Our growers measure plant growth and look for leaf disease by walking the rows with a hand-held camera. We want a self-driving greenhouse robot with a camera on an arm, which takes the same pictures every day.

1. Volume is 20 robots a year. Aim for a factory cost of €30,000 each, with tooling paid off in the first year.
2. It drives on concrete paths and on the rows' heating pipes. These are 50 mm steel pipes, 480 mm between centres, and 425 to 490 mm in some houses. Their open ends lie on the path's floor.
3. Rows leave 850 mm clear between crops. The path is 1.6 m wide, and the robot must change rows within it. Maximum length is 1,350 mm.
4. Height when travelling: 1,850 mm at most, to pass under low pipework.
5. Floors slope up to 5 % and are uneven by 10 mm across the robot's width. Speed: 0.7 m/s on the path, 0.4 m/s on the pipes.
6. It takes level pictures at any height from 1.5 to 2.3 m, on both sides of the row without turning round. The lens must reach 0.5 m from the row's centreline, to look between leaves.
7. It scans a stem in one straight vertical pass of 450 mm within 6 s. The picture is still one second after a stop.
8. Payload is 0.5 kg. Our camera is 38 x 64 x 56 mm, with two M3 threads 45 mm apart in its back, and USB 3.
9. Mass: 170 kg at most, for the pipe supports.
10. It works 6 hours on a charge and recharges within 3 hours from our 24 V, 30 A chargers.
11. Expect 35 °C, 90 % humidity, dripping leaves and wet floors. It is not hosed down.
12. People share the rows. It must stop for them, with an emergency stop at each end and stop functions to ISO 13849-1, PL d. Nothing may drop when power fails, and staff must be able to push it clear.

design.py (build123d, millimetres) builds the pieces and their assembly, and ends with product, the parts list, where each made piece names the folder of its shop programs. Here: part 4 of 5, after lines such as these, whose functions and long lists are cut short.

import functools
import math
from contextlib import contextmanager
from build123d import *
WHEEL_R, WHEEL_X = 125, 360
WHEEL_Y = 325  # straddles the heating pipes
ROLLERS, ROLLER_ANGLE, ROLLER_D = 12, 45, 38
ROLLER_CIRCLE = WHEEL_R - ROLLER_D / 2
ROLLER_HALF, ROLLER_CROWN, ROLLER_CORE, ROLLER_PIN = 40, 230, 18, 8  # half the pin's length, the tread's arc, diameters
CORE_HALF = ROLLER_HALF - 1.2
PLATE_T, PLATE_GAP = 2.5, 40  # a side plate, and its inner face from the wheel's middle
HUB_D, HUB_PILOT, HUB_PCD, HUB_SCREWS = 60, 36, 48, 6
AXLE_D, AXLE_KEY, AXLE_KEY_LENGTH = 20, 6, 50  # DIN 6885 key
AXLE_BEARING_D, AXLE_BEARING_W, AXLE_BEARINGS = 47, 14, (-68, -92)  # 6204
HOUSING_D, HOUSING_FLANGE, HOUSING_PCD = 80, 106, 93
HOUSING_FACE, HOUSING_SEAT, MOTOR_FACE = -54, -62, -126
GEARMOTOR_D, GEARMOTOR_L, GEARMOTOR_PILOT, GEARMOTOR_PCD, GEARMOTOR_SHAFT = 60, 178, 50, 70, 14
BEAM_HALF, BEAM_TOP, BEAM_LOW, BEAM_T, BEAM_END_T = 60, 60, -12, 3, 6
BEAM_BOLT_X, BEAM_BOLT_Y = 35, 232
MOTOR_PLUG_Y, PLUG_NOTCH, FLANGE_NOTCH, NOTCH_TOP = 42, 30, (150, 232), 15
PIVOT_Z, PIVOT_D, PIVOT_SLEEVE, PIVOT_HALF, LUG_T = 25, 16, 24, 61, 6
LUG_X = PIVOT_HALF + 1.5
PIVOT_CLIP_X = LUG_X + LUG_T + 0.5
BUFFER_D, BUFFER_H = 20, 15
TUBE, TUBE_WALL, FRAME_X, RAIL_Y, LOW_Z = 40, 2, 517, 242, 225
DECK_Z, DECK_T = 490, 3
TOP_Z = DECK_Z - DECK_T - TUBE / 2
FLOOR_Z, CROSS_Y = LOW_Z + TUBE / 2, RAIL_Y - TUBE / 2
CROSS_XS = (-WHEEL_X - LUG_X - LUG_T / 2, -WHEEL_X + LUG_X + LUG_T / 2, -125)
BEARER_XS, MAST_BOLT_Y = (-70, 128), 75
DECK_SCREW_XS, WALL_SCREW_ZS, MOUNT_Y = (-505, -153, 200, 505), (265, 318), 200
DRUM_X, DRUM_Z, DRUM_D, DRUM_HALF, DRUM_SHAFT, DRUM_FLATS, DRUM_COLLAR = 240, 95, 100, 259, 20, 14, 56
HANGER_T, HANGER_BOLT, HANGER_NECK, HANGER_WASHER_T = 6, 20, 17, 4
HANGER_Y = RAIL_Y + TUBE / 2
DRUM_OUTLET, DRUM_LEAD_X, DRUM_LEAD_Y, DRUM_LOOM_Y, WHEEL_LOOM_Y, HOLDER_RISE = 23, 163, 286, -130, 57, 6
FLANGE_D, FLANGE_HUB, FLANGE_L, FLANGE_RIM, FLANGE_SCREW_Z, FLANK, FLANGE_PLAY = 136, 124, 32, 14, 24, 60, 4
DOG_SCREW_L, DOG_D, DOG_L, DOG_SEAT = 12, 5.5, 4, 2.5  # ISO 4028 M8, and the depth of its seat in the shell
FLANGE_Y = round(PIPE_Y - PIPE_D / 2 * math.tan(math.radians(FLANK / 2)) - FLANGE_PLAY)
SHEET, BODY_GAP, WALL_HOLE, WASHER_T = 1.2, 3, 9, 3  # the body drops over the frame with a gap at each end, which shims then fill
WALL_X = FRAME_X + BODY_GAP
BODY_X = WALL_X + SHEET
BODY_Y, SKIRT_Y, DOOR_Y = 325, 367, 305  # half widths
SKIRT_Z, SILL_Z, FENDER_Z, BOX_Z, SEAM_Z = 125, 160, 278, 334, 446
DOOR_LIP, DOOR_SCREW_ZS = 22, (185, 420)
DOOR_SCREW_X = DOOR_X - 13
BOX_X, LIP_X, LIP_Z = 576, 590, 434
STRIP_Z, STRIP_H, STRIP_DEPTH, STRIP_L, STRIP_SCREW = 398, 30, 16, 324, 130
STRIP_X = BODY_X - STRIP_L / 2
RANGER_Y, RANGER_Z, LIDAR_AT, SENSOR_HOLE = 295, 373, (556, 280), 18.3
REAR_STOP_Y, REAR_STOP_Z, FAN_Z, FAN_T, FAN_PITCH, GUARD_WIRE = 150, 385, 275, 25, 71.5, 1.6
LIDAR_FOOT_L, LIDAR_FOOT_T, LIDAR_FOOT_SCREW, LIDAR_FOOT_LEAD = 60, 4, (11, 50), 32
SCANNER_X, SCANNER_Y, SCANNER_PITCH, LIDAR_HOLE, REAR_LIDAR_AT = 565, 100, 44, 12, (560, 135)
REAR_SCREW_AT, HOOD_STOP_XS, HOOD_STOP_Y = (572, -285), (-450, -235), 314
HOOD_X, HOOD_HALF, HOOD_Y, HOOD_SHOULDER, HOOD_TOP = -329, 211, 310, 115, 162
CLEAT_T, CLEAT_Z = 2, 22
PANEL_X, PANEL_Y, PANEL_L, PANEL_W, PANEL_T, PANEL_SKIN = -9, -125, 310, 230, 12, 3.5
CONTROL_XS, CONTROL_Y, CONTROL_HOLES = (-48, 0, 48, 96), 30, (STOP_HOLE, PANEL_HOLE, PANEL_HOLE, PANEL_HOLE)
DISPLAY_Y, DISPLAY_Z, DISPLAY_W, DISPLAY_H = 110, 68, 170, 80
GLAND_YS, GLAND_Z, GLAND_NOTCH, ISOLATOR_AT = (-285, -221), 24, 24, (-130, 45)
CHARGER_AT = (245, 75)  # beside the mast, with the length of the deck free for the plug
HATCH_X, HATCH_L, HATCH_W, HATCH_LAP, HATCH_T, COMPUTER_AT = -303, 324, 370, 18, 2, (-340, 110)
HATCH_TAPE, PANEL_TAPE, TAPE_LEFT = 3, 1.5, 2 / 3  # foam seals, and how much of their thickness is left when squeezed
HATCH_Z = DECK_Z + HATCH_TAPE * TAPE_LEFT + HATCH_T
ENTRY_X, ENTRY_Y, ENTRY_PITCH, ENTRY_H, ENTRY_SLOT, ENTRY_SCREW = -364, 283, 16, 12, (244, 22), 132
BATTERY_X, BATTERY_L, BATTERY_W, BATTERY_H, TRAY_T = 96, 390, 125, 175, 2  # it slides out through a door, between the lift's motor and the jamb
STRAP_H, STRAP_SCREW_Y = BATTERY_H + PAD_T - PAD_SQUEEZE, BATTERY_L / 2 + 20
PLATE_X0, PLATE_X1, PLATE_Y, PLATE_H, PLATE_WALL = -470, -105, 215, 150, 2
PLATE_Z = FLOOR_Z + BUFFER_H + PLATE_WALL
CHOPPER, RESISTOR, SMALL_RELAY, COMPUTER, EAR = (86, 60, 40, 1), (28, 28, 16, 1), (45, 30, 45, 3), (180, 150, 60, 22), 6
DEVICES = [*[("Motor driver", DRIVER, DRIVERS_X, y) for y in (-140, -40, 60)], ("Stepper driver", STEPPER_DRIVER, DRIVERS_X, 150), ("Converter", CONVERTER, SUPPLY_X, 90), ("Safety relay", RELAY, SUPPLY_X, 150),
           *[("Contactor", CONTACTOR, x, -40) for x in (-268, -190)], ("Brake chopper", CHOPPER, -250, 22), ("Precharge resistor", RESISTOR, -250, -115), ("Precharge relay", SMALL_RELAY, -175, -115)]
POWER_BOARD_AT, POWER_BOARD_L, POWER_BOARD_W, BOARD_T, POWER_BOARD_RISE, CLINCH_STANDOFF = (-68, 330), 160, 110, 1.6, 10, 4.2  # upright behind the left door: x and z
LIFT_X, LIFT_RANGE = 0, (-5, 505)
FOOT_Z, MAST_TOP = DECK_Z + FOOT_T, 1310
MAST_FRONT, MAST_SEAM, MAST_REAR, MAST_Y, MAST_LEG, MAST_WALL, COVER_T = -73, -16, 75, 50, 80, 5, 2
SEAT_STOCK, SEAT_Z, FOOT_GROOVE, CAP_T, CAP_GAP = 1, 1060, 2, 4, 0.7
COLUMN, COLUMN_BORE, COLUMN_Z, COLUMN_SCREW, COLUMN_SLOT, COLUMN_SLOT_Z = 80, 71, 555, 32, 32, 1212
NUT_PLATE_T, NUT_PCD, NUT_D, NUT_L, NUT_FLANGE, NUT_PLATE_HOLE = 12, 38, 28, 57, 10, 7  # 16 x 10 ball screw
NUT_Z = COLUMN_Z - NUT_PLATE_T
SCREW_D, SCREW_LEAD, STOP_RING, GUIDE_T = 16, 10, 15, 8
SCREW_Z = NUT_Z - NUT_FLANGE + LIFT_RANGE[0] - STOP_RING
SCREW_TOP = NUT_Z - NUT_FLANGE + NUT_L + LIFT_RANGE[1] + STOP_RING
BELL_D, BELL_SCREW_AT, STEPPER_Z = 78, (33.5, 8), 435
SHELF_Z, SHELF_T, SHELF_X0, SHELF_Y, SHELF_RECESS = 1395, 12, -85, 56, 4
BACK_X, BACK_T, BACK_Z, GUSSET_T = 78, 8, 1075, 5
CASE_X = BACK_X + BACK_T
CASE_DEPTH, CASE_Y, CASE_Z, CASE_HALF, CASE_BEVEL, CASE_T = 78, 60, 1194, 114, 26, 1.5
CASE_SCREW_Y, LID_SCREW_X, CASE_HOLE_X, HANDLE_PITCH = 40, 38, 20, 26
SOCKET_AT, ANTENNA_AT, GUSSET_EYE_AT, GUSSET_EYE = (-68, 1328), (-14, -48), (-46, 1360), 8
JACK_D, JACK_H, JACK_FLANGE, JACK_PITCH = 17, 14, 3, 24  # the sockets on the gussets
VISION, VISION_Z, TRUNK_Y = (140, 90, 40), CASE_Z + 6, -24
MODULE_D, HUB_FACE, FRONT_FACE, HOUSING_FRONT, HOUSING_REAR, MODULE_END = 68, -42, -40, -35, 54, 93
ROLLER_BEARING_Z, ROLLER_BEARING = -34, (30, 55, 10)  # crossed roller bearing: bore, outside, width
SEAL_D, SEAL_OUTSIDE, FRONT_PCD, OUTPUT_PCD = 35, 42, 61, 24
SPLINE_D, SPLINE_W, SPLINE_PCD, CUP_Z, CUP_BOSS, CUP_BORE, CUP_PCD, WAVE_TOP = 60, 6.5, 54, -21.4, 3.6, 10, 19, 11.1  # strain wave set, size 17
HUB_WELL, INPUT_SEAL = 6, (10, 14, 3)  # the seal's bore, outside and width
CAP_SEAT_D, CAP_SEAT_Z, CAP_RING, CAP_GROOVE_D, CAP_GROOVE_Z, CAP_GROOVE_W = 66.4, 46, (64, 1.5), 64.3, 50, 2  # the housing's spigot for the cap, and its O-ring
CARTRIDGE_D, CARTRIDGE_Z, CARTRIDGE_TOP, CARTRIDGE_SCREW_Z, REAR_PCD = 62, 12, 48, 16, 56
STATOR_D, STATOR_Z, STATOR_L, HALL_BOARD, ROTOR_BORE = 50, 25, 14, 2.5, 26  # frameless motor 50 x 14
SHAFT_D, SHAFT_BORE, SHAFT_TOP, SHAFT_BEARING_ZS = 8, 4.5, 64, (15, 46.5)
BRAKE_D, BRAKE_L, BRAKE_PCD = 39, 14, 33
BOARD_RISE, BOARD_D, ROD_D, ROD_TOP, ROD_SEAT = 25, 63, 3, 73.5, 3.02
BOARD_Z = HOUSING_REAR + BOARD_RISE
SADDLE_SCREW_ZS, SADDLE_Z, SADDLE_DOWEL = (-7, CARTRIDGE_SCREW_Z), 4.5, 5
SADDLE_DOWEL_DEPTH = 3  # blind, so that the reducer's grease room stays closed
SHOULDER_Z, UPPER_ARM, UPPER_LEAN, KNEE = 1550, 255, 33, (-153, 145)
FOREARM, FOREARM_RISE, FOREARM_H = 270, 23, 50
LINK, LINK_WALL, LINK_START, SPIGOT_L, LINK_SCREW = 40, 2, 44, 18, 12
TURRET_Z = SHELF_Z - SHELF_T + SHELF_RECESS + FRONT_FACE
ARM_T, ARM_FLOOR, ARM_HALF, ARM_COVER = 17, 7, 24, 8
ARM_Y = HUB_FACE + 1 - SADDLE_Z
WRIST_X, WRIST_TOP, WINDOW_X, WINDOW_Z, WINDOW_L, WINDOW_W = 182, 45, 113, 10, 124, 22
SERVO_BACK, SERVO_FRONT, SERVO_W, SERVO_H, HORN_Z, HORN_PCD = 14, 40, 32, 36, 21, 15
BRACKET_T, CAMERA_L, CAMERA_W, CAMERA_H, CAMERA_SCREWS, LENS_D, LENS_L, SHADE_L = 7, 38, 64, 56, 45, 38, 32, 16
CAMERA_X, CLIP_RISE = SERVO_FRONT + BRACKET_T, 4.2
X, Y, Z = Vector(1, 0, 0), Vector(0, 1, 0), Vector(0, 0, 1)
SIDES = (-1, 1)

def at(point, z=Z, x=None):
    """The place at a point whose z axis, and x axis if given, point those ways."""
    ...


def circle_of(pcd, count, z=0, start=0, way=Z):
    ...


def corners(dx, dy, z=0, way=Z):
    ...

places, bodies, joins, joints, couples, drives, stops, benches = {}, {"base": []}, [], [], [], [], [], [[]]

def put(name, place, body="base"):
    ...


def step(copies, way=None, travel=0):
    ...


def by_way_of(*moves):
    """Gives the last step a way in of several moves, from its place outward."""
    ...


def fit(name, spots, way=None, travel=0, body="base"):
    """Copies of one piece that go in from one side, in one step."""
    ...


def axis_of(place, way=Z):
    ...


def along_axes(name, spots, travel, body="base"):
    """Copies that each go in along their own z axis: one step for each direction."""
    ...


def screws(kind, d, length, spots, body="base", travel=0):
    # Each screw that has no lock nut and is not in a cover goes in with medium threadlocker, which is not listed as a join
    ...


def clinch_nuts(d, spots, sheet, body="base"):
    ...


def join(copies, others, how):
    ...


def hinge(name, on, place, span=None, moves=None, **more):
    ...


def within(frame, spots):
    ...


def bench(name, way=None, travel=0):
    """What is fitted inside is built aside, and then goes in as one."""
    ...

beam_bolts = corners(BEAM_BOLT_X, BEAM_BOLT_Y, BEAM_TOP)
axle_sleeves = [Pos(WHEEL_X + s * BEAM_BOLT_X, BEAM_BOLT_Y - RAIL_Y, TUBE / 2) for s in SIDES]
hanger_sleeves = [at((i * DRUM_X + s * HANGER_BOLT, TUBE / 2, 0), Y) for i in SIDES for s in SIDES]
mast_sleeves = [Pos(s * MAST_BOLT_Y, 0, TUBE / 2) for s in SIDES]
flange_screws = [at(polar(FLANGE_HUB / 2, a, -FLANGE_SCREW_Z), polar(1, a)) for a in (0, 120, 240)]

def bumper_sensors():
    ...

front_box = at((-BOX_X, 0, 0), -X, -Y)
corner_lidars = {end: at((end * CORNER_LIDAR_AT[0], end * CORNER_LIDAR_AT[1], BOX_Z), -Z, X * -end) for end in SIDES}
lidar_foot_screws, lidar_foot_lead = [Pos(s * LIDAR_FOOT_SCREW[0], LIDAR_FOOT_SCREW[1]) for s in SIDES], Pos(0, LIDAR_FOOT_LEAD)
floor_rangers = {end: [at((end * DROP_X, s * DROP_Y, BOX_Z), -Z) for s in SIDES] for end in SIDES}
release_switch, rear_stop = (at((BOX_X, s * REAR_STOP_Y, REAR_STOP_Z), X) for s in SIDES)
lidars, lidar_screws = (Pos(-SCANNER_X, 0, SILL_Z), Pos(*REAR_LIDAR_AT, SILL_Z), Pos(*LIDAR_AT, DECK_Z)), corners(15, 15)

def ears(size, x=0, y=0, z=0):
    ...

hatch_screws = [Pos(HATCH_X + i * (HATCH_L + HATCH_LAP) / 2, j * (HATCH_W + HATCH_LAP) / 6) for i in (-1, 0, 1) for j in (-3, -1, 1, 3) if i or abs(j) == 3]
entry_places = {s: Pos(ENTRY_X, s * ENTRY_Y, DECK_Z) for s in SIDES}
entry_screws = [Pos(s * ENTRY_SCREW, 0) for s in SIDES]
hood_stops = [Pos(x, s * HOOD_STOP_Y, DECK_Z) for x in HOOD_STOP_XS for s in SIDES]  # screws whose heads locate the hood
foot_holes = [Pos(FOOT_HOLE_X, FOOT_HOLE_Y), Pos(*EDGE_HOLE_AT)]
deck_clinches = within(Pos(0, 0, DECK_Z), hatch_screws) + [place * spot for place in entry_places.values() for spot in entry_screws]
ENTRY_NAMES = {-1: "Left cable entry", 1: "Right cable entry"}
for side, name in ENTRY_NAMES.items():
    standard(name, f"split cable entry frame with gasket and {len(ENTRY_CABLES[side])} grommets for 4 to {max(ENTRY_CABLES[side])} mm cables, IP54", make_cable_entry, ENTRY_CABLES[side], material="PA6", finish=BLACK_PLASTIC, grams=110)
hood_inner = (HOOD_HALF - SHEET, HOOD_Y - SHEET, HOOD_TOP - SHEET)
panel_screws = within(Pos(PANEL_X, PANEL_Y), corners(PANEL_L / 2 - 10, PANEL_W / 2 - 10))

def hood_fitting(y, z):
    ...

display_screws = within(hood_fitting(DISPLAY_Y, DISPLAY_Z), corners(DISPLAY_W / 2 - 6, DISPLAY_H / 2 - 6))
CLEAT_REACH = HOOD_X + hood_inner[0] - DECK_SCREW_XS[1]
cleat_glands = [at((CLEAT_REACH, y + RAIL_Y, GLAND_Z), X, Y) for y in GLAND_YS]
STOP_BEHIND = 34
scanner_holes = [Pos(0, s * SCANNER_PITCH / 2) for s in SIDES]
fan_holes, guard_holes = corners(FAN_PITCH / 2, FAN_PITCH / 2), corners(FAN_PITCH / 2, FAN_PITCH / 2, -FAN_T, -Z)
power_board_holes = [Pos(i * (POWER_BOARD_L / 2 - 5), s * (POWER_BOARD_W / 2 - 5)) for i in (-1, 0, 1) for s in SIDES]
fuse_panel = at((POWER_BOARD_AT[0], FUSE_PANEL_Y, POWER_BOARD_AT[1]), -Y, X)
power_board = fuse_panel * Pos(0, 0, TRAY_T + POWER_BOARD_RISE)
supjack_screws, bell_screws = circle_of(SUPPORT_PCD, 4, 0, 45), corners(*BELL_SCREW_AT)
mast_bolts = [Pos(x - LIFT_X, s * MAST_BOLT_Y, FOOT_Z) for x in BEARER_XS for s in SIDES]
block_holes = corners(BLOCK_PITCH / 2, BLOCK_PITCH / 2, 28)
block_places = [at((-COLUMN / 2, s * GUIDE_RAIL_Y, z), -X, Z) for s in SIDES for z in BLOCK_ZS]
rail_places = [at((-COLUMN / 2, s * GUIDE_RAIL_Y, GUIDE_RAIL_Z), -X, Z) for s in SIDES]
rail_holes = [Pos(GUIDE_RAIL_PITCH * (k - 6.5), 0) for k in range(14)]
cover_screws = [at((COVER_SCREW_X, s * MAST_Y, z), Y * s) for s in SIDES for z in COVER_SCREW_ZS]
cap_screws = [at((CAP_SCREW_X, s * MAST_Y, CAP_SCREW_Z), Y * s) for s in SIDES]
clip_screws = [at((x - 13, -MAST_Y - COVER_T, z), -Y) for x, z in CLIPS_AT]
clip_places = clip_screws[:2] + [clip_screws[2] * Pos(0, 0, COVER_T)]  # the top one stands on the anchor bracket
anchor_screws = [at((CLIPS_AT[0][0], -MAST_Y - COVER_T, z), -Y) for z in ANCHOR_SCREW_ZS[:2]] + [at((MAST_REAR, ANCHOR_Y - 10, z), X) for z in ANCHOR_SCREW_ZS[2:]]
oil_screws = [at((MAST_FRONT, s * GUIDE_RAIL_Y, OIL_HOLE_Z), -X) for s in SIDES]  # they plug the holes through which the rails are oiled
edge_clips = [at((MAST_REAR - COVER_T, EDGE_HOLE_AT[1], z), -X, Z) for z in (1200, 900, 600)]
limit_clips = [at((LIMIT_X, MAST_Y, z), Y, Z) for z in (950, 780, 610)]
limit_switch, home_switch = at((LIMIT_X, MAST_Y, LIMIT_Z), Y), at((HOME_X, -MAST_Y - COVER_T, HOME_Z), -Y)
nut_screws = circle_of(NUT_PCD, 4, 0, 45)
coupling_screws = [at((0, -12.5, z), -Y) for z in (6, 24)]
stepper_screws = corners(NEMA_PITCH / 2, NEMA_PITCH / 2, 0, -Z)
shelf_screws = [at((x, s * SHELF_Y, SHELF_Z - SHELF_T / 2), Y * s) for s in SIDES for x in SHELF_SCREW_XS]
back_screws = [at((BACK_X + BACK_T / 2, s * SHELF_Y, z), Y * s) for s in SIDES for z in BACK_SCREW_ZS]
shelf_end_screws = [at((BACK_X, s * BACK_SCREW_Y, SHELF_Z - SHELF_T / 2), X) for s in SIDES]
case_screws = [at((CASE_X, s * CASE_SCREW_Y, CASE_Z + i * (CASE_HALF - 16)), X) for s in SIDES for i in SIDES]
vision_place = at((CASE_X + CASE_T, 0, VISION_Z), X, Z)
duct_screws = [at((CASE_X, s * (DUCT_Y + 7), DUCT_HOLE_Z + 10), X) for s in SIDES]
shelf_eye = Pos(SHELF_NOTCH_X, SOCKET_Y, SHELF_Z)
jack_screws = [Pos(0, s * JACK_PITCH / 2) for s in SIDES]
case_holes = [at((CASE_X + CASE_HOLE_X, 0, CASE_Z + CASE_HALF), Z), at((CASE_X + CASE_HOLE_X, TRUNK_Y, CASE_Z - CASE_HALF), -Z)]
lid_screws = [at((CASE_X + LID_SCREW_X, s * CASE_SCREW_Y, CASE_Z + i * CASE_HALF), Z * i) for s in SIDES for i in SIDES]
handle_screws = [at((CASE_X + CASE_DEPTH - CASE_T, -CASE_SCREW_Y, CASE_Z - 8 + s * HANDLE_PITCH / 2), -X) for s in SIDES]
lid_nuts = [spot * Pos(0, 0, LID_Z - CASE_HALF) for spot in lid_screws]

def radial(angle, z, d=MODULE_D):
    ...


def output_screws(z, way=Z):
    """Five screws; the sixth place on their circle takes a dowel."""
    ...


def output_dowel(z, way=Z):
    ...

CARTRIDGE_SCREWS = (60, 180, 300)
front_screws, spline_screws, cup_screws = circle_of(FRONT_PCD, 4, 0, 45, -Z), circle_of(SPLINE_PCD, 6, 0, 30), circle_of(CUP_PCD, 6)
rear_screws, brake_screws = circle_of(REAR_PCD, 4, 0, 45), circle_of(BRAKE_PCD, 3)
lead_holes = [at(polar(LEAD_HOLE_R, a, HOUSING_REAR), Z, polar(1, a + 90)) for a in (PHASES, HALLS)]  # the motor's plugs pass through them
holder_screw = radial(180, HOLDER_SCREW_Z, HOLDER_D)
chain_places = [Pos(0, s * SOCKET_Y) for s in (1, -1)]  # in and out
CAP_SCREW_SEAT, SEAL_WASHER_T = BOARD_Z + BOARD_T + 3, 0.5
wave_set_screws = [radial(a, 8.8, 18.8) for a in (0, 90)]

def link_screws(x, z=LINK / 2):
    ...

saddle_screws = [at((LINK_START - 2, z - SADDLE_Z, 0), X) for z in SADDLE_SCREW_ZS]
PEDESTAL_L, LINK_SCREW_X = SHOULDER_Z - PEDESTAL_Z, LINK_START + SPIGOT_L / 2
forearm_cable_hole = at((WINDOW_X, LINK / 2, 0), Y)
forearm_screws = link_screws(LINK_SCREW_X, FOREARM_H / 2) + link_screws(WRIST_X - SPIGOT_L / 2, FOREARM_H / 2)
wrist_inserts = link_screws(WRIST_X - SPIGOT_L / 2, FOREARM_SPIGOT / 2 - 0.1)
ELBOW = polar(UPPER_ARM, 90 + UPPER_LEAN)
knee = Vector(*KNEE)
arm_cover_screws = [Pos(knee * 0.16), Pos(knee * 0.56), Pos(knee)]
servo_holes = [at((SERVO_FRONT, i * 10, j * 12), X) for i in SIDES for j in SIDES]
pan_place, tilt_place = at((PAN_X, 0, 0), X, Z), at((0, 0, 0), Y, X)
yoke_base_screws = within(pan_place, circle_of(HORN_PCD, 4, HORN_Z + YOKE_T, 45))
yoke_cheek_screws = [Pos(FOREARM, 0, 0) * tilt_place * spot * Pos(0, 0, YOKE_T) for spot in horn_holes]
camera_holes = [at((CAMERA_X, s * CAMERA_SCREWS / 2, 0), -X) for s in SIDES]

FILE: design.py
def joint_module(name, frame, output, on, moves, ratio, way):
    """Fits one module; output is its frame as the hub is clocked."""
    rotor, back = name + " rotor", axis_of(frame)
    modules[name] = (frame, on, [frame * spot * Rot(0, 0, turn) for spot, turn in zip(chain_places, PLUG_TURNS[name])])
    level = lambda z: frame * Pos(0, 0, z)
    bearing = lambda z: [put("Rotor bearing inner ring", level(z), rotor), put("Rotor bearing outer ring", level(z), on)]
    with bench(name + " module", way, 70):
        housing, = fit("Module housing", frame, body=on)
        step([put("Output bearing inner ring", level(ROLLER_BEARING_Z), moves), put("Output bearing outer ring", level(ROLLER_BEARING_Z), on)], -back, 15)
        cap, = fit("Bearing cap", frame, -back, 8, on)
        screws("Black cap", 2.5, 8, within(level(FRONT_FACE + 2.7), front_screws), on)
        join(fit("Output seal", level(FRONT_FACE + 0.5), -back, 8, on), cap, "press")
        hub, = fit("Output hub", output, -back, 20, moves)
        join(fit("Dowel", output * output_dowel(HUB_FACE + 5, -Z), -back, 12, moves), hub, "press")
        disc, = fit("Clamp disc", output, back, 85, moves)
        cup, = fit(f"Flexspline {ratio}", output, back, 80, moves)
        fit("Cup washer", output * Pos(0, 0, CUP_Z + CUP_BOSS + 2), back, 75, moves)
        screws("Black cap", 5, 16, within(output * Pos(0, 0, CUP_Z + CUP_BOSS + 2), cup_screws), moves)
        fit(f"Circular spline {ratio}", frame, back, 55, on)
        screws("Black cap", 3, 12, within(level(SPLINE_W), spline_screws), on)
        rod, = fit("Sensor rod", output, back, 85, moves)
        join(rod, disc, "glue")
        with bench(name + " motor", back, 80):
            cartridge, = fit("Motor cartridge", frame, body=on)
            join(fit("Input seal", level(SHAFT_BEARING_ZS[0] - INPUT_SEAL[2] - 0.3), -back, 6, on), cartridge, "press")
            stator, = fit("Stator", level(STATOR_Z), back, 30, on)
            join(stator, cartridge, "glue")
            with bench(rotor, back, 50):
                shaft, = fit("Rotor shaft", frame, body=rotor)
                magnets, = fit("Rotor", level(STATOR_Z), back, 45, rotor)
                join(magnets, shaft, "glue")
                join(along_axes("Rod bush", [frame * at((0, 0, 0), -Z), level(SHAFT_TOP)], 6, rotor), shaft, "press")
                front = step(bearing(SHAFT_BEARING_ZS[0]), -back, 25)
                rear = step(bearing(SHAFT_BEARING_ZS[1]), back, 25)
            plate, = fit("Rear plate", frame, back, 25, on)
            join([front[0], rear[0]], shaft, "press")
            join(front[1], cartridge, "glue")
            join(fit("Lead bush", within(frame, lead_holes), back, 10, on), plate, "press")
            fit(f"Standoff M3x{BOARD_RISE}", within(level(HOUSING_REAR), rear_screws), back, 14, on)
            join(fit("Wave spacer", frame, -back, 18, rotor), shaft, "glue")
            wave, = fit(f"Wave generator {ratio}", frame, -back, 15, rotor)
            screws("Black set", 3, 5, [frame * spot * Pos(0, 0, drop) for spot, drop in zip(wave_set_screws, (-0.9, -0.4))], rotor)
            step([put("Brake", level(HOUSING_REAR), on), put("Brake disc", level(HOUSING_REAR), rotor)], back, 22)
            screws("Black cap", 2.5, 20, within(level(HOUSING_REAR + BRAKE_L), brake_screws), on)
        screws("Black countersunk", 3, 10, [frame * radial(a, CARTRIDGE_SCREW_Z) for a in CARTRIDGE_SCREWS], on)
        with bench(name + " magnet", back, 10):
            holder, = fit("Magnet holder", frame, body=moves)
            join(fit("Encoder magnet", level(ROD_TOP), back, 4, moves), holder, "glue")
        screws("Set", 3, 4, [frame * holder_screw], moves)
        with bench(name + " board", back, 8):
            board, = fit("Elbow board" if name == "elbow" else "Driver board", level(BOARD_Z), body=on)
            join(fit("Chain socket", within(frame, chain_places), back, 5, on), board, "solder")
        fit("Cap O-ring", level(CAP_GROOVE_Z), back, 60, on)
        fit("Module cap", frame, back, 60, on)
        fit("Sealing washer M3", within(level(CAP_SCREW_SEAT), rear_screws), back, 12, on)
        screws("Black cap", 3, 10, within(level(CAP_SCREW_SEAT + SEAL_WASHER_T), rear_screws), on)
        fit("Socket ring", within(level(MODULE_END), chain_places), back, 12, on)
        fit("Chain plug", modules[name][2], back, 9, on)
    axis = at(frame.position, Z if ratio == 50 else Y)
    parent, child = (moves, on) if name == "elbow" else (on, moves)  # the elbow's housing rides on the forearm
    hinge(name, parent, axis, ARM_RANGES[name], child)
    hinge(rotor, on, axis)
    couples.append({"follows": rotor, "drive": name, "ratio": ratio if child == on else -ratio, "between": [wave, cup], "unit": True})
    # At 70% through the reducer; the peak is the driver's 7.5 A, and the speed 1500 rpm on 24 V
    drives.append({"joint": name, "by": [stator, magnets], "rated": {50: 14, 100: 24}[ratio], "peak": {50: 25, 100: 50}[ratio], "speed": 9000 // ratio, "brake": True})


modules = {}
PLUG_TURNS = {"rotation": (0, 0), "shoulder": (0, 180), "elbow": (180, 0)}  # a lead that crosses a joint leaves toward the middle of its range
# Ranges from the pose as drawn: 90 each way from upright at the shoulder, 135 from straight at the elbow.
# The controller keeps them, and keeps the camera off the carriage when shoulder and elbow both fold far down
ELBOW_BEND = 90 + UPPER_LEAN - FOREARM_RISE
ARM_RANGES = {"rotation": [-170, 170], "shoulder": [UPPER_LEAN - 90, UPPER_LEAN + 90], "elbow": [-135 - ELBOW_BEND, 135 - ELBOW_BEND], "pan": [-150, 150], "tilt": [-90 - FOREARM_RISE, 90 - FOREARM_RISE]}


def rivet_nuts(spots, tubes):
    for nut, tube in zip(along_axes("Rivet nut M6", spots, 15), tubes):
        join(nut, tube, "crimp")


def axle_unit(name, frame, on):
    """Bearings, axle and gearmotor in their housing."""
    out = axis_of(frame)
    with bench(name + " axle unit", out, 280):
        housing, = fit("Axle housing", frame, body=on)
        bearing = lambda z: [put("Axle bearing inner ring", frame * Pos(0, 0, z), name), put("Axle bearing outer ring", frame * Pos(0, 0, z), on)]
        inner = step(bearing(AXLE_BEARINGS[1]), -out, 50)
        axle, = fit("Axle", frame, -out, 175, name)
        fit("Bearing spacer", frame * Pos(0, 0, AXLE_BEARINGS[1] + AXLE_BEARING_W), out, 125, name)
        outer = step(bearing(AXLE_BEARINGS[0]), out, 115)
        join([inner[1], outer[1]], housing, "press")
        join([inner[0], outer[0]], axle, "press")
        fit("Wheel spacer", frame * Pos(0, 0, HOUSING_FACE), out, 100, name)
        fit("Axle key", frame * Pos(AXLE_D / 2 - 3.5, 0, 0), axis_of(frame, X), 10, name)
        seat = frame * Pos(0, 0, MOTOR_FACE)
        outward = 0 if axis_of(frame, X).X * frame.position.X > 0 else 180  # its socket faces the free room at the end of the base
        motor = step([put("Gearmotor", seat * Rot(0, 0, outward), on), put("Gearmotor shaft", seat, name)], -out, 35)
        screws("Cap", 5, 20, within(seat, circle_of(GEARMOTOR_PCD, 4, -10, 45, -Z)), on)
    screws("Cap", 6, 16, within(frame, circle_of(HOUSING_PCD, 4, HOUSING_FACE, 45)), on)
    hinge(name, on, at(frame.position, Y))
    drives.append({"joint": name, "by": motor, "rated": 13, "peak": 30, "speed": 360, "brake": True})


def mecanum_wheel(name, frame, hand):
    out, treads = axis_of(frame), []
    with bench(name, out, 95):
        fit("Wheel hub", frame, body=name)
        for side in (frame, frame * Rot(180, 0, 0)):
            fit("Right-hand wheel plate" if hand > 0 else "Left-hand wheel plate", side * Pos(0, 0, PLATE_GAP + PLATE_T), axis_of(side), 30, name)
            screws("Button", 5, 12, within(side, circle_of(HUB_PCD, HUB_SCREWS, PLATE_GAP + PLATE_T)), name)
        for k in range(ROLLERS):
            roller, seat = f"{name} roller {k + 1}", frame * Rot(0, 0, 360 / ROLLERS * k) * Pos(ROLLER_CIRCLE, 0, 0) * Rot(-hand * ROLLER_ANGLE, 0, 0)
            ends = [seat, seat * Rot(180, 0, 0)]
            with bench(roller, axis_of(seat, X), 45):
                core, = fit("Roller core", seat, body=roller)
                tread, = fit("Roller tread", seat, axis_of(seat), 80, roller)
                join(tread, core, "overmould")
                join(along_axes("Roller bush", [end * Pos(0, 0, CORE_HALF) for end in ends], 10, roller), core, "press")
                fit("Roller pin", seat, axis_of(seat), 85, name)
            screws("Button", 4, 10, [end * Pos(0, 0, ROLLER_HALF + PLATE_T) for end in ends], name)
            hinge(roller, name, seat)
            treads.append(tread)
    fit("Axle washer", frame * Pos(0, 0, PLATE_GAP + PLATE_T), out, 5, name)
    screws("Button", 8, 16, [frame * Pos(0, 0, PLATE_GAP + PLATE_T + 3)], name)
    tyres.append([name, *treads])


def wheel_frames(end):
    return {f"{'front' if end < 0 else 'rear'} {'left' if s < 0 else 'right'} wheel": (at((end * WHEEL_X, s * WHEEL_Y, WHEEL_R), Y * s, X * -s), end * s) for s in SIDES}


def axle_beam(end, body):
    """A welded beam; the front one rocks, and the rear one carries its motors' cables."""
    centre = Pos(end * WHEEL_X, 0, WHEEL_R)
    beam, = fit("Axle beam", centre * at((0, 0, 0), Z, X * end), body=body)
    for frame, hand in wheel_frames(end).values():
        join(fit("Beam end plate", frame * Pos(0, 0, HOUSING_SEAT), axis_of(frame), 10, body), beam, "weld")
    if end < 0:
        pivot = centre * at((0, 0, PIVOT_Z), X)
        sleeve, = fit("Pivot sleeve", pivot, X, 130, body)
        join(sleeve, beam, "weld")
        join(along_axes("Pivot bush", [pivot * at(Z * s * PIVOT_HALF, Z * s) for s in SIDES], 15, body), sleeve, "press")
        fit("Rubber buffer", within(centre, beam_bolts), Z, 20, body)
        along_axes("Lock nut M6", within(centre, corners(BEAM_BOLT_X, BEAM_BOLT_Y, BEAM_TOP - BEAM_T, -Z)), 18, body)
    else:
        join(fit("Loom holder", [centre * Pos(BEAM_HALF - 18, s * MOTOR_PLUG_Y, BEAM_TOP) for s in SIDES], Z, 15), beam, "glue")
    return centre


tyres = []
with bench("frame"):
    lower = fit("Lower rail", [Pos(0, RAIL_Y, LOW_Z), Pos(0, -RAIL_Y, LOW_Z) * Rot(180, 0, 0)])
    for rail, seat in zip(lower, places["Lower rail"]):
        join(along_axes("Axle bolt sleeve", within(seat, axle_sleeves), 45) + along_axes("Hanger bolt sleeve", within(seat, hanger_sleeves), 45), rail, "weld")
    cross = fit("Cross tube", [at((x, 0, LOW_Z), Z, Y) for x in CROSS_XS], Z, 50)
    join(cross, lower, "weld")
    for s, tube in zip(SIDES, cross):
        join(fit("Pivot lug", at((-WHEEL_X + s * (LUG_X + LUG_T), 0, WHEEL_R + PIVOT_Z), X * s, Y * s), -Z, 10), tube, "weld")
    join(fit("Battery tray", Pos(BATTERY_X, 0, FLOOR_Z), Z, 10), lower, "weld")
    join(fit("Fuse panel", fuse_panel, Z, 10), lower[1], "weld")
    posts, top = [], []
    for s, rail in zip((1, -1), lower):
        posts += fit("Post", [at((i * (FRAME_X - TUBE / 2), s * RAIL_Y, (LOW_Z + TOP_Z) / 2), X * i, Z) for i in SIDES], Z, 10)
        top += fit("Top rail", Pos(0, s * RAIL_Y, TOP_Z), Z, 10)
        join(posts[-2:], [rail, top[-1]], "weld")
    bearers = fit("Mast bearer", [at((x, 0, TOP_Z), Z, Y) for x in BEARER_XS], Z, 50)
    join(bearers, top, "weld")
    for bearer, seat in zip(bearers, places["Mast bearer"]):
        join(along_axes("Mast bolt sleeve", within(seat, mast_sleeves), 45), bearer, "weld")
    deck_screws = [Pos(x, s * RAIL_Y, DECK_Z - DECK_T) for s in (1, -1) for x in DECK_SCREW_XS]
    wall_screws = [at((i * FRAME_X, s * RAIL_Y, z), X * i) for s in (1, -1) for i in SIDES for z in WALL_SCREW_ZS]
    mounts = [Pos(x, s * MOUNT_Y, FLOOR_Z) for x in CROSS_XS[::2] for s in SIDES]
    rivet_nuts(deck_screws, [rail for rail in top for x in DECK_SCREW_XS])
    rivet_nuts(wall_screws, [post for post in posts for z in WALL_SCREW_ZS])
    rivet_nuts(mounts, [tube for tube in cross[::2] for s in SIDES])
    clinch_nuts(6, [at((BATTERY_X, s * STRAP_SCREW_Y, FLOOR_Z), -Z) for s in SIDES], "Battery tray-1")
    join(fit("Clinch standoff", within(fuse_panel, power_board_holes), Y, 15), "Fuse panel-1", "press")

# The motor cables hang in holders under the frame, clear of the drums
join(fit("Loom holder", [at((s * DRUM_LEAD_X, -BEAM_BOLT_Y - 4, LOW_Z - TUBE / 2), -Z, Y) for s in SIDES], -Z, 15), lower[1], "glue")
join(fit("Loom holder", at((CROSS_XS[2], DRUM_LOOM_Y, LOW_Z - TUBE / 2), -Z), -Z, 15), cross[2], "glue")
join(fit("Loom holder", [at((BATTERY_X, s * WHEEL_LOOM_Y, FLOOR_Z), -Z) for s in SIDES], -Z, 15), "Battery tray-1", "glue")
# The safety circuit's leads pass over the battery, clipped under the mast bearers
BEARER_CLIP_YS = (105, 120, 135, 150, 165, 180)
for bearer, x, ys in zip(bearers, BEARER_XS, (BEARER_CLIP_YS, BEARER_CLIP_YS[1:])):
    join(fit("Lead clip", [at((x, y, TOP_Z - TUBE / 2), -Z) for y in ys], -Z, 12), bearer, "glue")

with bench("front beam", -Z, 90):
    pivot = axle_beam(-1, "front axle") * at((0, 0, PIVOT_Z), -X)
fit("Pivot pin", pivot, -X, 150)
fit("Pivot clip", [pivot * Pos(0, 0, s * (PIVOT_CLIP_X + 0.67) - 0.65) for s in SIDES], -axis_of(pivot, X), 25)
# The front beam has no drive: the floor rocks it, and its buffers give a little past the ends of this range
ROCK = round(math.degrees((LOW_Z - TUBE / 2 - WHEEL_R - BEAM_TOP - BUFFER_H) / (BEAM_BOLT_Y + BUFFER_D / 2)), 2)
hinge("axle pivot", "base", at(pivot.position, X), [-ROCK, ROCK], "front axle")
stops += [{"joint": "axle pivot", "at": ROCK, "between": ["Rubber buffer-2", lower[0]]}, {"joint": "axle pivot", "at": -ROCK, "between": ["Rubber buffer-1", lower[1]]}]

rear_bolts = within(Pos(WHEEL_X, 0, WHEEL_R), beam_bolts)
screws("Cap", 6, 75, [Pos(p.position.X, p.position.Y, FLOOR_Z) for p in rear_bolts])
fit("Axle spacer", rear_bolts, -Z, 20)
with bench("rear beam", -Z, 30):
    axle_beam(1, "base")
along_axes("Lock nut M6", [at(p.position - Z * BEAM_T, -Z) for p in rear_bolts], 15)


def drum_hanger(end, s):
    """It goes onto its two sleeves from the side."""
    fit("Drum hanger", at((end * DRUM_X, s * HANGER_Y, 0), Y * s, X * -s), Y * s, 15)
    bolts = [at((end * DRUM_X + i * HANGER_BOLT, s * (HANGER_Y + HANGER_T), LOW_Z), Y * s) for i in SIDES]
    along_axes("Heavy washer M8", bolts, 10)
    screws("Cap", 8, 65, [spot * Pos(0, 0, HANGER_WASHER_T) for spot in bolts])
    along_axes("Lock nut M8", [spot * at((0, 0, -HANGER_T - TUBE), -Z) for spot in bolts], 18)


for end, name in ((-1, "front drum"), (1, "rear drum")):
    axis, ends = at((end * DRUM_X, 0, DRUM_Z), Y), [at((end * DRUM_X, 0, DRUM_Z), Y * s) for s in SIDES]
    drum_hanger(end, -1)
    with bench(name):
        motor = step([put("Drum motor shaft", axis), put("Drum motor shell", axis, name), *[put("Drum lagging", side, name) for side in ends]])[:2]
        for side in ends:
            flange = side * Pos(0, 0, FLANGE_Y)
            fit("Rail flange", flange, axis_of(side), 90, name)
            along_axes("Set screw M8x12", [flange * spot * Pos(0, 0, (DRUM_D - FLANGE_HUB) / 2 - DOG_SEAT + DOG_SCREW_L) for spot in flange_screws], 16, name)
    by_way_of(Y * (HANGER_T + 1), Z * -90)
    drum_hanger(end, 1)
    along_axes("Heavy washer M8", [side * Pos(0, 0, HANGER_Y + HANGER_T) for side in ends], 10)
    screws("Button", 8, 16, [side * Pos(0, 0, HANGER_Y + HANGER_T + HANGER_WASHER_T) for side in ends])
    hinge(name, "base", axis)
    drives.append({"joint": name, "by": motor, "rated": 9, "peak": 20, "speed": 576, "brake": True})

for end, on in ((-1, "front axle"), (1, "base")):
    for name, (frame, hand) in wheel_frames(end).items():
        axle_unit(name, frame, on)
        mecanum_wheel(name, frame, hand)


def in_panel(name, spots, size, t, body="base", travel=0, nut=None):
    """Devices from outside, and their nuts from inside."""
    along_axes(name, spots, 50, body)
    along_axes(nut or f"Panel nut M{size}", [spot * at((0, 0, -t), -Z) for spot in spots], travel or {12: 27, 16: 9, 18: 90, 22: 48}[size], body)


fit("Rubber buffer", mounts, Z, 20)
with bench("electronics"):
    plate, = fit("Electronics plate", Pos(0, 0, PLATE_Z))
    clinch_nuts(4, [at(spot.position, -Z) for name, size, x, y in DEVICES for spot in ears(size, x, y, PLATE_Z - PLATE_WALL)], plate)
    for name, size, x, y in DEVICES:
        fit(name, Pos(x, y, PLATE_Z), Z, PLATE_H)
    screws("Button", 4, 10, [spot for name, size, x, y in DEVICES for spot in ears(size, x, y, PLATE_Z + 3)])
    join(fit("Edge trim", Pos((PLATE_X0 + PLATE_X1) / 2, 0, PLATE_Z - PLATE_WALL + PLATE_H), Z, 10), plate, "clamp")
by_way_of(Z * 6, Y * 520)
fit("Heavy washer M6", [Pos(0, 0, PLATE_Z - FLOOR_Z) * spot for spot in mounts], Z, 10)
screws("Button", 6, 10, [Pos(0, 0, PLATE_Z - FLOOR_Z + WASHER_T) * spot for spot in mounts])
fit("Power board", power_board, -Y, 30)
screws("Cap", 3, 8, within(power_board * Pos(0, 0, BOARD_T), power_board_holes))

wall_clips = {(i, s): [at((i * WALL_X, s * (BODY_Y - 12), z), X * -i, Z) for z in (310, 185)] for i in SIDES for s in SIDES}  # they keep the row sensors' leads off the wheels
with bench("body", Z, 400):
    walls = fit("End wall", [at((i * BODY_X, 0, 0), X * i, Y * i) for i in SIDES])
    bumpers = [fit(name, at((0, 0, SILL_Z), Z, X * i), X * i, 20)[0] for name, i in zip(("Front bumper", "Bumper"), SIDES)]
    boxes = fit("Front box", front_box, -X, 20) + fit("Rear box", Pos(), X, 20)
    for wall, bumper, box in zip(walls, bumpers, boxes):
        join([bumper, box], wall, "weld")
    corner_panels = {}
    for s in SIDES:
        cheek, = fit("Rear box cheek", at((0, s * BODY_Y - (s > 0) * SHEET, 0), -Y), Y * s, 10)
        join(cheek, boxes[1], "weld")
        fenders = []
        for i, wall, bumper in zip(SIDES, walls, bumpers):
            corner_panels[i, s], = fit("Corner panel A" if i * s < 0 else "Corner panel B", at((i * WHEEL_X, s * BODY_Y, SKIRT_Z), Y * s, X * -s), Y * s, 30)
            fenders += fit("Fender", at((i * WHEEL_X, s * SKIRT_Y, SKIRT_Z), Y * s, X * -s), Y * s, 40)
            join(corner_panels[i, s], [wall, fenders[-1]], "weld")
            join(fenders[-1], bumper, "weld")
        join(corner_panels[1, s], cheek, "weld")
        join(corner_panels[-1, s], boxes[0], "weld")
        join(fit("Sill", at((0, 0, 0), Z, X * s), Y * s, 65), fenders, "weld")
    for (i, s), wall in corner_panels.items():
        clinch_nuts(5, [at((i * DOOR_SCREW_X, s * (DOOR_Y - 2 * SHEET), z), Y * -s) for z in DOOR_SCREW_ZS], wall)
        strip = at((i * STRIP_X, s * BODY_Y, STRIP_Z), Z, X * s)
        with bench(f"side strip {len(places.get('Side strip', [])) + 1}", Y * s, 20):
            fit("Side strip", strip)
            fit("Strip carrier", strip, X, STRIP_L)
        screws("Button", 4, 8, [strip * at((k * STRIP_SCREW, -SHEET, 0), -Y) for k in (-1, 0, 1)])
    in_panel("Front ranger", [at((-BOX_X, s * RANGER_Y, RANGER_Z), -X) for s in SIDES], 18, SHEET)
    for end, wall, box in zip(SIDES, walls, boxes):
        lidar_nuts = within(corner_lidars[end], lidar_foot_screws)
        clinch_nuts(4, [spot * at((0, 0, -SHEET), -Z) for spot in lidar_nuts], box)
        by_way_of(Z * 10, X * -90 * end)
        fit("Corner lidar", corner_lidars[end], -Z, 10)
        screws("Black button", 4, 10, [spot * Pos(0, 0, LIDAR_FOOT_T) for spot in lidar_nuts])
        in_panel("Floor ranger", floor_rangers[end], 18, SHEET)
        by_way_of(Z * 45, X * -90 * end)
        join(along_axes("Lead clip", wall_clips[end, -1] + wall_clips[end, 1], 12), wall, "glue")
    in_panel("Row sensor", [at((0, 0, SILL_Z), Z, X * i) * spot for i in SIDES for spot in bumper_sensors()], 12, SHEET)
    in_panel("Emergency stop", [rear_stop], 16, SHEET, travel=STOP_BEHIND + 1, nut="Fixing ring")
    in_panel("Release switch", [release_switch], 22, SHEET)
    clinch_nuts(6, [at((*REAR_SCREW_AT, DECK_Z - SHEET), -Z)], boxes[1])
    by_way_of(Z * -10, X * -90)
    screws("Black cap", 6, 10, [Pos(*REAR_SCREW_AT, DECK_Z)])  # it plugs the fixing for a beacon
    for place in lidars:
        fit("Lidar", place, Z, 10)
        screws("Cap", 3, 6, [place * spot * at((0, 0, -SHEET), -Z) for spot in lidar_screws])
    fit("Code scanner", Pos(-SCANNER_X, SCANNER_Y, SILL_Z - SHEET), -Z, 10)
    screws("Button", 4, 8, within(Pos(-SCANNER_X, SCANNER_Y, SILL_Z), scanner_holes))
    fan = at((-WALL_X, 0, FAN_Z), -X)
    fit("Fan", fan, X, 10)
    screws("Button", 4, 10, within(fan * Pos(0, 0, SHEET), fan_holes))
    fit("Finger guard", fan * Pos(0, 0, -FAN_T), X, 10)
    screws("Button", 4, 8, within(fan * Pos(0, 0, -GUARD_WIRE), guard_holes))
fit("Body shim", [at((i * WALL_X, s * RAIL_Y, 0), X * i, Y * i) for i in SIDES for s in SIDES], Z, 250)
along_axes("Heavy washer M6", [spot * Pos(0, 0, BODY_GAP + SHEET) for spot in wall_screws], 10)
screws("Button", 6, 20, [spot * Pos(0, 0, BODY_GAP + SHEET + WASHER_T) for spot in wall_screws])

for end, box in zip(SIDES, boxes):
    join(fit("Deck seal", at((0, 0, 0), Z, X * end)), box, "glue")
    by_way_of(X * -12 * end, Z * 30)
with bench("deck", Z, 50):
    deck, = fit("Deck", Pos())
    clinch_nuts(4, [spot * at((0, 0, -DECK_T), -Z) for spot in deck_clinches], deck)
    screws("Button", 4, 6, hood_stops)
    join(fit("Hatch seal", Pos(HATCH_X, 0, DECK_Z), Z, 10), deck, "glue")
for s, place in entry_places.items():
    fit(ENTRY_NAMES[s], place, Z, 15)
    screws("Button", 4, 20, within(place * Pos(0, 0, ENTRY_H), entry_screws))
for s in SIDES:
    for x, i in zip(DECK_SCREW_XS, SIDES):
        seat = at((x, s * RAIL_Y, DECK_Z), Z, X * i)
        corner = f"{'front' if i < 0 else 'rear'} {'left' if s < 0 else 'right'}"
        with bench(corner + " cleat", Z, 10):
            clinch_nuts(5, [seat * at((CLEAT_REACH - CLEAT_T, 0, CLEAT_Z), -X)], fit("Gland cleat" if corner == "rear left" else "Hood cleat", seat))
            if corner == "rear left":
                gland_seats = within(seat, cleat_glands)
                for name, spot in zip(("Cable gland", "Small cable gland"), gland_seats):
                    in_panel(name, [spot], 16, CLEAT_T)
screws("Button", 6, 16, [Pos(x, s * RAIL_Y, DECK_Z + CLEAT_T * (x < 0)) for x in DECK_SCREW_XS for s in SIDES])


mast = Pos(LIFT_X, 0, 0)
level = lambda z: Pos(LIFT_X, 0, z)
with bench("mast", Z, 200):
    foot, = fit("Mast foot", mast)
    join(fit("Mast channel", mast, Z, 10), foot, "weld")
    join(fit("Cable bush", within(level(FOOT_Z), foot_holes), Z, 20), foot, "press")
    step([put("Screw support", level(FOOT_Z)), put("Screw support inner rings", level(FOOT_Z), "lift screw")], Z, 20)
    screws("Cap", 4, 20, within(level(FOOT_Z + 10), supjack_screws))
    with bench("column", Z, 880):
        spindle, nut = step([put("Ball screw", level(SCREW_Z), "lift screw"), put("Ball nut", level(NUT_Z), "carriage")])
        fit("Nut plate", level(COLUMN_Z), Z, 620, "carriage")
        screws("Cap", 5, 20, [level(NUT_Z - NUT_FLANGE) * spot * Rot(180, 0, 0) for spot in nut_screws], "carriage")
        rings = fit("Stop ring", level(SCREW_Z), -Z, 70, "lift screw") + fit("Stop ring", level(SCREW_TOP - STOP_RING), Z, 30, "lift screw")
        join(rings, spindle, "press")
        fit("Screw guide", level(SCREW_TOP), Z, 15, "lift screw")
        join(fit("Circlip", level(SCREW_TOP + GUIDE_T + 0.05), Z, 6, "lift screw"), spindle, "snap")
        fit("Column", mast, Z, 600, "carriage")
        screws("Cap", 6, 25, within(mast, corners(COLUMN_SCREW, COLUMN_SCREW, NUT_Z, -Z)), "carriage")
        for k, seat in enumerate(rail_places):
            rail, = fit("Guide rail", mast * seat, -X, 10, "carriage")
            screws("Cap", 4, 16, [mast * seat * hole * Pos(0, 0, 9.7) for hole in rail_holes], "carriage")
            join(fit("Rail plug", [mast * seat * hole * Pos(0, 0, 15) for hole in rail_holes], -X, 4, "carriage"), rail, "press")
            fit("Guide block", within(mast, block_places[2 * k:2 * k + 2]), Z, 320)
    screws("Button", 4, 10, [mast * seat * hole * Pos(0, 0, MAST_WALL) for seat in block_places for hole in block_holes])
    fit("Bearing lock nut", level(SCREW_Z - 36), -Z, 30, "lift screw")
    fit("Coupling", level(STEPPER_Z + 10), -Z, 20, "lift screw")
    screws("Black set", 4, 8, [level(STEPPER_Z + 10) * coupling_screws[1]], "lift screw")
    fit("Motor bell", level(STEPPER_Z), -Z, 50)
    screws("Cap", 5, 65, [level(STEPPER_Z) * spot * Rot(180, 0, 0) for spot in bell_screws])
    motor = step([put("Lift motor", level(STEPPER_Z)), put("Lift motor shaft", level(STEPPER_Z), "lift screw")], -Z, 25)
    screws("Black set", 4, 8, [level(STEPPER_Z + 10) * coupling_screws[0] * Pos(0, 0, -1)], "lift screw", 40)
    screws("Cap", 4, 12, within(level(STEPPER_Z - 5), stepper_screws))
    fit("Limit switch", mast * limit_switch, Y, 10)
    screws("Black cap", 8, 10, within(mast, oil_screws))
    with bench("mast cover", X, 100):
        cover, = fit("Mast cover", mast)
        clinch_nuts(4, [mast * spot * at((0, 0, -COVER_T), -Z) for spot in clip_screws + anchor_screws], cover)
        join(along_axes("Lead clip", within(mast, edge_clips), 12), cover, "glue")
        in_panel("Home switch", [mast * home_switch], 18, COVER_T, travel=10)
    screws("Button", 4, 8, [mast * spot * Pos(0, 0, COVER_T) for spot in cover_screws])
    with bench("mast cap", Z, 100):
        cap, = fit("Mast cap", mast)
        join(along_axes("Insert M4", within(mast, cap_screws), 8), cap, "press")
        join(fit("Mast edge", level(MAST_TOP + CAP_T), Z, 10), cap, "glue")
    screws("Button", 4, 8, [mast * spot * Pos(0, 0, COVER_T) for spot in cap_screws])
    fit("Anchor bracket", mast, X - Y, 10)
    screws("Button", 4, 8, [mast * spot * Pos(0, 0, COVER_T) for spot in anchor_screws])
    fit("Cable clip", within(mast, clip_places), -Y, 10)
    for spot, length in zip(clip_places, (8, 8, 10)):
        screws("Black button", 4, length, [mast * spot * Pos(0, 0, 2)])
    join(along_axes("Lead clip", within(mast, limit_clips), 12), "Mast channel-1", "glue")
screws("Black cap", 10, 70, within(mast, mast_bolts))
for s, bolts in zip(SIDES, (mast_bolts[::2], mast_bolts[1::2])):
    fit("Lock nut M10", [mast * spot * at((0, 0, TOP_Z - TUBE / 2 - FOOT_Z), -Z) for spot in bolts])
    by_way_of(Z * -16, Y * s * 320)
with bench("battery", -Y, 620):
    bed = Pos(BATTERY_X, 0, FLOOR_Z + TRAY_T)
    fit("Battery", bed)
    with bench("battery strap", Z, 190):
        strap, = fit("Battery strap", bed)
        join(fit("Battery pad", bed * Pos(0, 0, STRAP_H), -Z, 190), strap, "glue")
for s in SIDES:
    screws("Button", 6, 10, [bed * Pos(0, s * STRAP_SCREW_Y, TRAY_T)])
    by_way_of(Z * 20, Y * s * 180)
joints.append({"name": "lift", "type": "slide", "on": "base", "moves": "carriage", "at": [LIFT_X, 0, COLUMN_Z], "axis": [0, 0, 1], "range": list(LIFT_RANGE)})
hinge("lift screw", "base", level(SCREW_Z))
couples.append({"follows": "lift screw", "drive": "lift", "ratio": -360 / SCREW_LEAD, "between": [spindle, nut], "unit": True})
stops += [{"joint": "lift", "at": end, "between": [nut, ring]} for end, ring in zip(LIFT_RANGE, rings)]
drives.append({"joint": "lift", "by": motor, "rated": 450, "peak": 650, "speed": 100, "brake": True})

with bench("shelf", Z, 175):
    fit("Shelf", mast, body="carriage")
    turret = at((LIFT_X, 0, TURRET_Z), -Z, X)
    joint_module("rotation", turret, turret, "carriage", "pedestal", 50, -Z)
    screws("Black cap", 3, 16, within(level(SHELF_Z - 3.5), circle_of(FRONT_PCD, 4)), "carriage")
screws("Cap", 6, 25, within(mast, corners(COLUMN_SCREW, COLUMN_SCREW, SHELF_Z)), "carriage")
fit("Shelf grommet", mast * shelf_eye, Z, 20, "carriage")
fit("Back plate", mast, X, 20, "carriage")
screws("Button", 4, 16, [mast * spot * Pos(0, 0, BACK_T) for spot in shelf_end_screws], "carriage")

for s, socket in zip(SIDES, ("Camera socket", "Service socket")):
    with bench(socket.lower() + " gusset", Y * s, 20):
        fit("Gusset", mast * at((0, s * SHELF_Y - (s < 0) * GUSSET_T, 0), -Y), body="carriage")
        port, eye = (mast * at((x, s * (SHELF_Y + GUSSET_T), z), Y * s) for x, z in (SOCKET_AT, GUSSET_EYE_AT))
        fit(socket, port, Y * s, 10, "carriage")
        screws("Black button", 3, 8, within(port * Pos(0, 0, JACK_FLANGE), jack_screws), "carriage")
        fit("Gusset grommet", eye, Y * s, 10, "carriage")
screws("Button", 4, 12, [mast * spot * Pos(0, 0, GUSSET_T) for spot in shelf_screws + back_screws], "carriage")
with bench("case", X, 20):
    case, = fit("Case", mast, body="carriage")
    join(fit("Case grommet", mast * case_holes[0], Z, 8, "carriage"), case, "press")
    in_panel("Cable gland", [mast * case_holes[1]], 16, CASE_T, "carriage")
screws("Button", 4, 8, [mast * spot * Pos(0, 0, CASE_T) for spot in case_screws], "carriage")
fit("Vision computer", mast * vision_place, X, 85, "carriage")
screws("Button", 4, 12, within(mast * vision_place, ears(VISION, z=3)), "carriage")
with bench("case lid", X, 50):
    lid, = fit("Case lid", mast, body="carriage")
    clinch_nuts(4, [mast * spot * at((0, 0, -CASE_T), -Z) for spot in lid_nuts], lid, "carriage")
    join(fit("Lid seal", mast, -X, 50, "carriage"), lid, "glue")
    fit("Lid pull", mast * at((CASE_X + CASE_DEPTH, -CASE_SCREW_Y, CASE_Z - 8), X, Z), X, 10, "carriage")
    screws("Button", 4, 8, within(mast, handle_screws), "carriage")
screws("Button", 4, 8, within(mast, lid_screws), "carriage")
fit("Cable duct", mast, body="carriage")
by_way_of(Z * 2.5, X * 90)
screws("Black button", 4, 10, [mast * spot * Pos(0, 0, 3) for spot in duct_screws], "carriage")
fit("Antenna", level(SHELF_Z) * Pos(*ANTENNA_AT), Z, 15, "carriage")

# Hatch, hood and doors go on when every lead under them is plugged in
with bench("hatch", Z, 20):
    clinch_nuts(4, [at(spot.position, -Z) for spot in ears(COMPUTER, *COMPUTER_AT, HATCH_Z - HATCH_T)], fit("Deck hatch", Pos(0, 0, HATCH_Z)))
    fit("Computer", Pos(*COMPUTER_AT, HATCH_Z), Z, 10)
    screws("Button", 4, 10, ears(COMPUTER, *COMPUTER_AT, HATCH_Z + 3))
screws("Button", 4, 12, within(Pos(0, 0, HATCH_Z), hatch_screws))

hood = Pos(HOOD_X, 0, DECK_Z)
with bench("hood", Z, 80):
    shell, = fit("Hood", hood)
    join(fit("Hood front", hood * Rot(0, 0, 180), -X, 60) + fit("Hood rear", hood, X, 60), shell, "weld")
    clinch_nuts(4, [hood * spot * at((0, 0, hood_inner[2]), -Z) for spot in panel_screws], shell)
    join(fit("Panel seal", hood * Pos(PANEL_X, PANEL_Y, HOOD_TOP), Z, 10), shell, "glue")
    panel_seat = hood * Pos(0, 0, HOOD_TOP + PANEL_TAPE * TAPE_LEFT)
    fit("Control panel", panel_seat * Pos(PANEL_X, PANEL_Y), Z, 10)
    screws("Black button", 4, 20, within(panel_seat * Pos(0, 0, PANEL_T), panel_screws))
    controls = [panel_seat * Pos(PANEL_X + x, PANEL_Y + CONTROL_Y, PANEL_T) for x in CONTROL_XS]
    in_panel("Emergency stop", controls[:1], 16, PANEL_SKIN, travel=STOP_BEHIND + 1, nut="Fixing ring")
    for name, spot in zip(("Key switch", "Joystick", "Reset button"), controls[1:]):
        in_panel(name, [spot], 22, PANEL_SKIN)
    in_panel("Isolator", [hood * hood_fitting(*ISOLATOR_AT)], 22, SHEET)
    in_panel("Charging socket", [hood * hood_fitting(*CHARGER_AT)], 22, SHEET)
    fit("Display", hood * hood_fitting(DISPLAY_Y, DISPLAY_Z), X, 35)
    screws("Button", 4, 6, [hood * spot * at((0, 0, -SHEET), -Z) for spot in display_screws])
screws("Button", 5, 8, [hood * Rot(0, 0, turn) * hood_fitting(s * RAIL_Y, CLEAT_Z) for turn in (0, 180) for s in SIDES])
for s in SIDES:
    fit("Door", at((0, s * DOOR_Y, 0), Y * s, X * -s), Y * s, 60)
    screws("Button", 5, 8, [at((i * DOOR_SCREW_X, s * DOOR_Y, z), Y * s) for i in SIDES for z in DOOR_SCREW_ZS])


def link_drive(name, link, on, moves):
    """A saddle in the link's tube carries a module."""
    frame = link * at((0, -SADDLE_Z, 0), Y, X)
    saddle, = fit(f"{name.capitalize()} saddle", link, body=on)
    join(fit("Saddle dowel", link * at((MODULE_D / 2 - SADDLE_DOWEL_DEPTH + 0.3, 0, 0), X), -axis_of(link, X), 15, on), saddle, "press")
    joint_module(name, frame, at(frame.position, Y, X), on, moves, 100, -axis_of(link, X))
    screws("Black cap", 4, 14, within(link, saddle_screws[:1]), on)
    screws("Black cap", 4, 20, within(link, saddle_screws[1:]), on)


pedestal, upper_arm = at((LIFT_X, 0, SHOULDER_Z), X, -Z), at((LIFT_X, ARM_Y, SHOULDER_Z), -Y, X)
forearm = Pos(LIFT_X + ELBOW.X, 0, SHOULDER_Z + ELBOW.Y) * Rot(0, -FOREARM_RISE, 0)
head = Pos((forearm * Pos(FOREARM, 0, 0)).position)
fit("Pedestal foot", level(TURRET_Z - HUB_FACE), Z, 12, "pedestal")
screws("Black cap", 4, 12, within(level(TURRET_Z - HUB_FACE), output_screws(ARM_FLOOR - 1)), "pedestal")
fit("Pedestal", pedestal, Z, 25, "pedestal")
with bench("shoulder drive", Z, 25):
    link_drive("shoulder", pedestal, "pedestal", "upper arm")
screws("Black button", 4, 10, within(pedestal, link_screws(LINK_SCREW_X) + link_screws(PEDESTAL_L - SPIGOT_L / 2)), "pedestal")
fit("Upper arm", upper_arm, -Y, 12, "upper arm")
screws("Black cap", 4, 12, within(upper_arm, output_screws(ARM_FLOOR)), "upper arm")
with bench("elbow drive", Y, 12):
    link_drive("elbow", forearm, "forearm", "upper arm")
screws("Black cap", 4, 12, within(upper_arm * Pos(ELBOW), output_screws(ARM_FLOOR)), "upper arm")
fit("Upper arm cover", upper_arm * Pos(0, 0, ARM_T), -Y, 10, "upper arm")
screws("Black cap", 3, 10, within(upper_arm * Pos(0, 0, ARM_T + ARM_COVER - 4), arm_cover_screws), "upper arm")

ahead = axis_of(forearm, X)
with bench("forearm tube", ahead, 25):
    tube, = fit("Forearm", forearm, body="forearm")
    fit("Forearm grommet", forearm * forearm_cable_hole, Y, 8, "forearm")
    cover = forearm * at((WINDOW_X, -LINK / 2, WINDOW_Z), -Y, X)
    join(fit("Rivet nut M3", [cover * Pos(s * (WINDOW_L / 2 - 26), 0) for s in SIDES], -Y, 10, "forearm"), tube, "crimp")
    fit("Forearm cover", cover, -Y, 5, "forearm")
    screws("Button", 3, 10, [cover * Pos(s * (WINDOW_L / 2 - 26), 0, 1.5) for s in SIDES], "forearm")
with bench("wrist", ahead, 25):
    wrist, = fit("Wrist housing", forearm, body="forearm")
    join(along_axes("Insert M4", within(forearm, wrist_inserts), 8, "forearm"), wrist, "press")
    servos = {"pan": step([put("Servo", forearm * pan_place, "forearm"), put("Servo horn", forearm * pan_place, "yoke")], ahead, 45)}
    screws("Black button", 2.5, 10, [forearm * pan_place * spot * Pos(0, 0, WRIST_TOP - SERVO_FRONT) for spot in servo_holes], "forearm")
screws("Black button", 4, 10, within(forearm, forearm_screws), "forearm")
fit("Yoke", forearm, ahead, 8, "yoke")
screws("Black button", 2.5, 6, within(forearm, yoke_base_screws), "yoke")
with bench("camera head", ahead, 40):
    servos["tilt"] = step([put("Servo", head * tilt_place, "camera"), put("Servo horn", forearm * Pos(FOREARM, 0, 0) * tilt_place, "yoke")])
    fit("Camera bracket", head, X, 8, "camera")
    screws("Black cap", 2.5, 8, [head * tilt_place * spot * Pos(0, 0, BRACKET_T - 3) for spot in servo_holes], "camera")
    camera, = fit("Camera", head, X, 55, "camera")
    screws("Black cap", 3, 12, [head * spot * Pos(0, 0, BRACKET_T) for spot in camera_holes], "camera")
    join(fit("Lens guard", head * at((CAMERA_X + CAMERA_L, 0, 0), X), X, 35, "camera"), camera, "glue")
screws("Black button", 2.5, 6, within(forearm, yoke_cheek_screws), "yoke")
arm_way = math.degrees(math.atan2(KNEE[1], KNEE[0]))
lead_clips = [("forearm", "Forearm-1", forearm * at((150, -LINK / 2, -12), -Y, -X)),
              *[("upper arm", "Upper arm cover-1", upper_arm * Pos(knee * k) * Rot(0, 0, arm_way + 180) * Pos(0, 10, ARM_T + ARM_COVER)) for k in (0.8, 0.38)],
              ("pedestal", "Pedestal-1", at((LIFT_X + 12, -LINK / 2, 1465), -Y, -Z))]
chain_holders = [("pedestal", "Pedestal-1", at((LIFT_X - LINK / 2, 0, 1462), -X, Z)), *[("upper arm", "Upper arm-1", upper_arm * Pos(knee * k) * Rot(0, 0, arm_way) * Rot(180, 0, 0)) for k in (0.5, 0.75)]]
for name, spots in (("Lead clip", lead_clips), ("Loom holder", chain_holders)):
    for body, link, spot in spots:
        join(along_axes(name, [spot], 12, body), link, "glue")
hinge("pan", "forearm", forearm * pan_place, ARM_RANGES["pan"], "yoke")
hinge("tilt", "yoke", head * tilt_place, ARM_RANGES["tilt"], "camera")
drives += [{"joint": name, "by": pair, "rated": 2, "peak": 4, "speed": 120} for name, pair in servos.items()]


# ---- Cables
def cable(d, *turns, on="base", finish="black rubber", bend=0):
    """A cable by its corners, each a point or (body, point), rounded to four diameters or to bend."""
    turns = [t if isinstance(t, tuple) and len(t) == 2 else (on, t) for t in turns]
    owners, spots = [body for body, p in turns], [Vector(p) for body, p in turns]
    ways = [(b - a).normalized() for a, b in zip(spots, spots[1:])]
    slopes = [0, *(math.tan(math.radians(a.get_angle(b)) / 2) for a, b in zip(ways, ways[1:])), 0]
    room = [(b - a).length / max(s + t, 1e-6) for a, b, s, t in zip(spots, spots[1:], slopes, slopes[1:])]
    points = [(owners[0], spots[0], ways[0])]
    for k in range(1, len(ways)):
        back = slopes[k] * min(bend or 4 * d, room[k - 1], room[k])
        points += [(owners[k], spots[k] - ways[k - 1] * back, ways[k - 1]), (owners[k], spots[k] + ways[k] * back, ways[k])]
    points.append((owners[-1], spots[-1], ways[-1]))
    apart = [p for k, p in enumerate(points) if k == 0 or (p[1] - points[k - 1][1]).length > 0.3]
    cables.append({"d": d, "finish": finish, "through": [[body, [round(v, 2) for v in p], [round(v, 3) for v in way]] for body, p, way in apart]})


def point(frame, x=0, y=0, z=0):
    return (frame * Pos(x, y, z)).position


def socket(size, x, y, z, k):
    length, width, high, sockets = size
    return Vector(x + length * ((k + 0.5) / sockets - 0.5), y + width / 2 - 6, z + high - 4)


def unit_socket(unit, k):
    return socket(*DEVICES[unit][1:], PLATE_Z, k)


def board_lead(x, y, out=30):
    """Straight out of a plug or stud of the power board."""
    return [point(power_board, x, y, BOARD_T + z) for z in (0, out)]


def over(z, *spots):
    return [Vector(tuple(p)[0], tuple(p)[1], z) for p in spots]


def arch(d, a, b, z, *via, **more):
    """Up from one socket, across at height z, and down into another."""
    cable(d, a, *over(z, a, *via, b), b, **more)
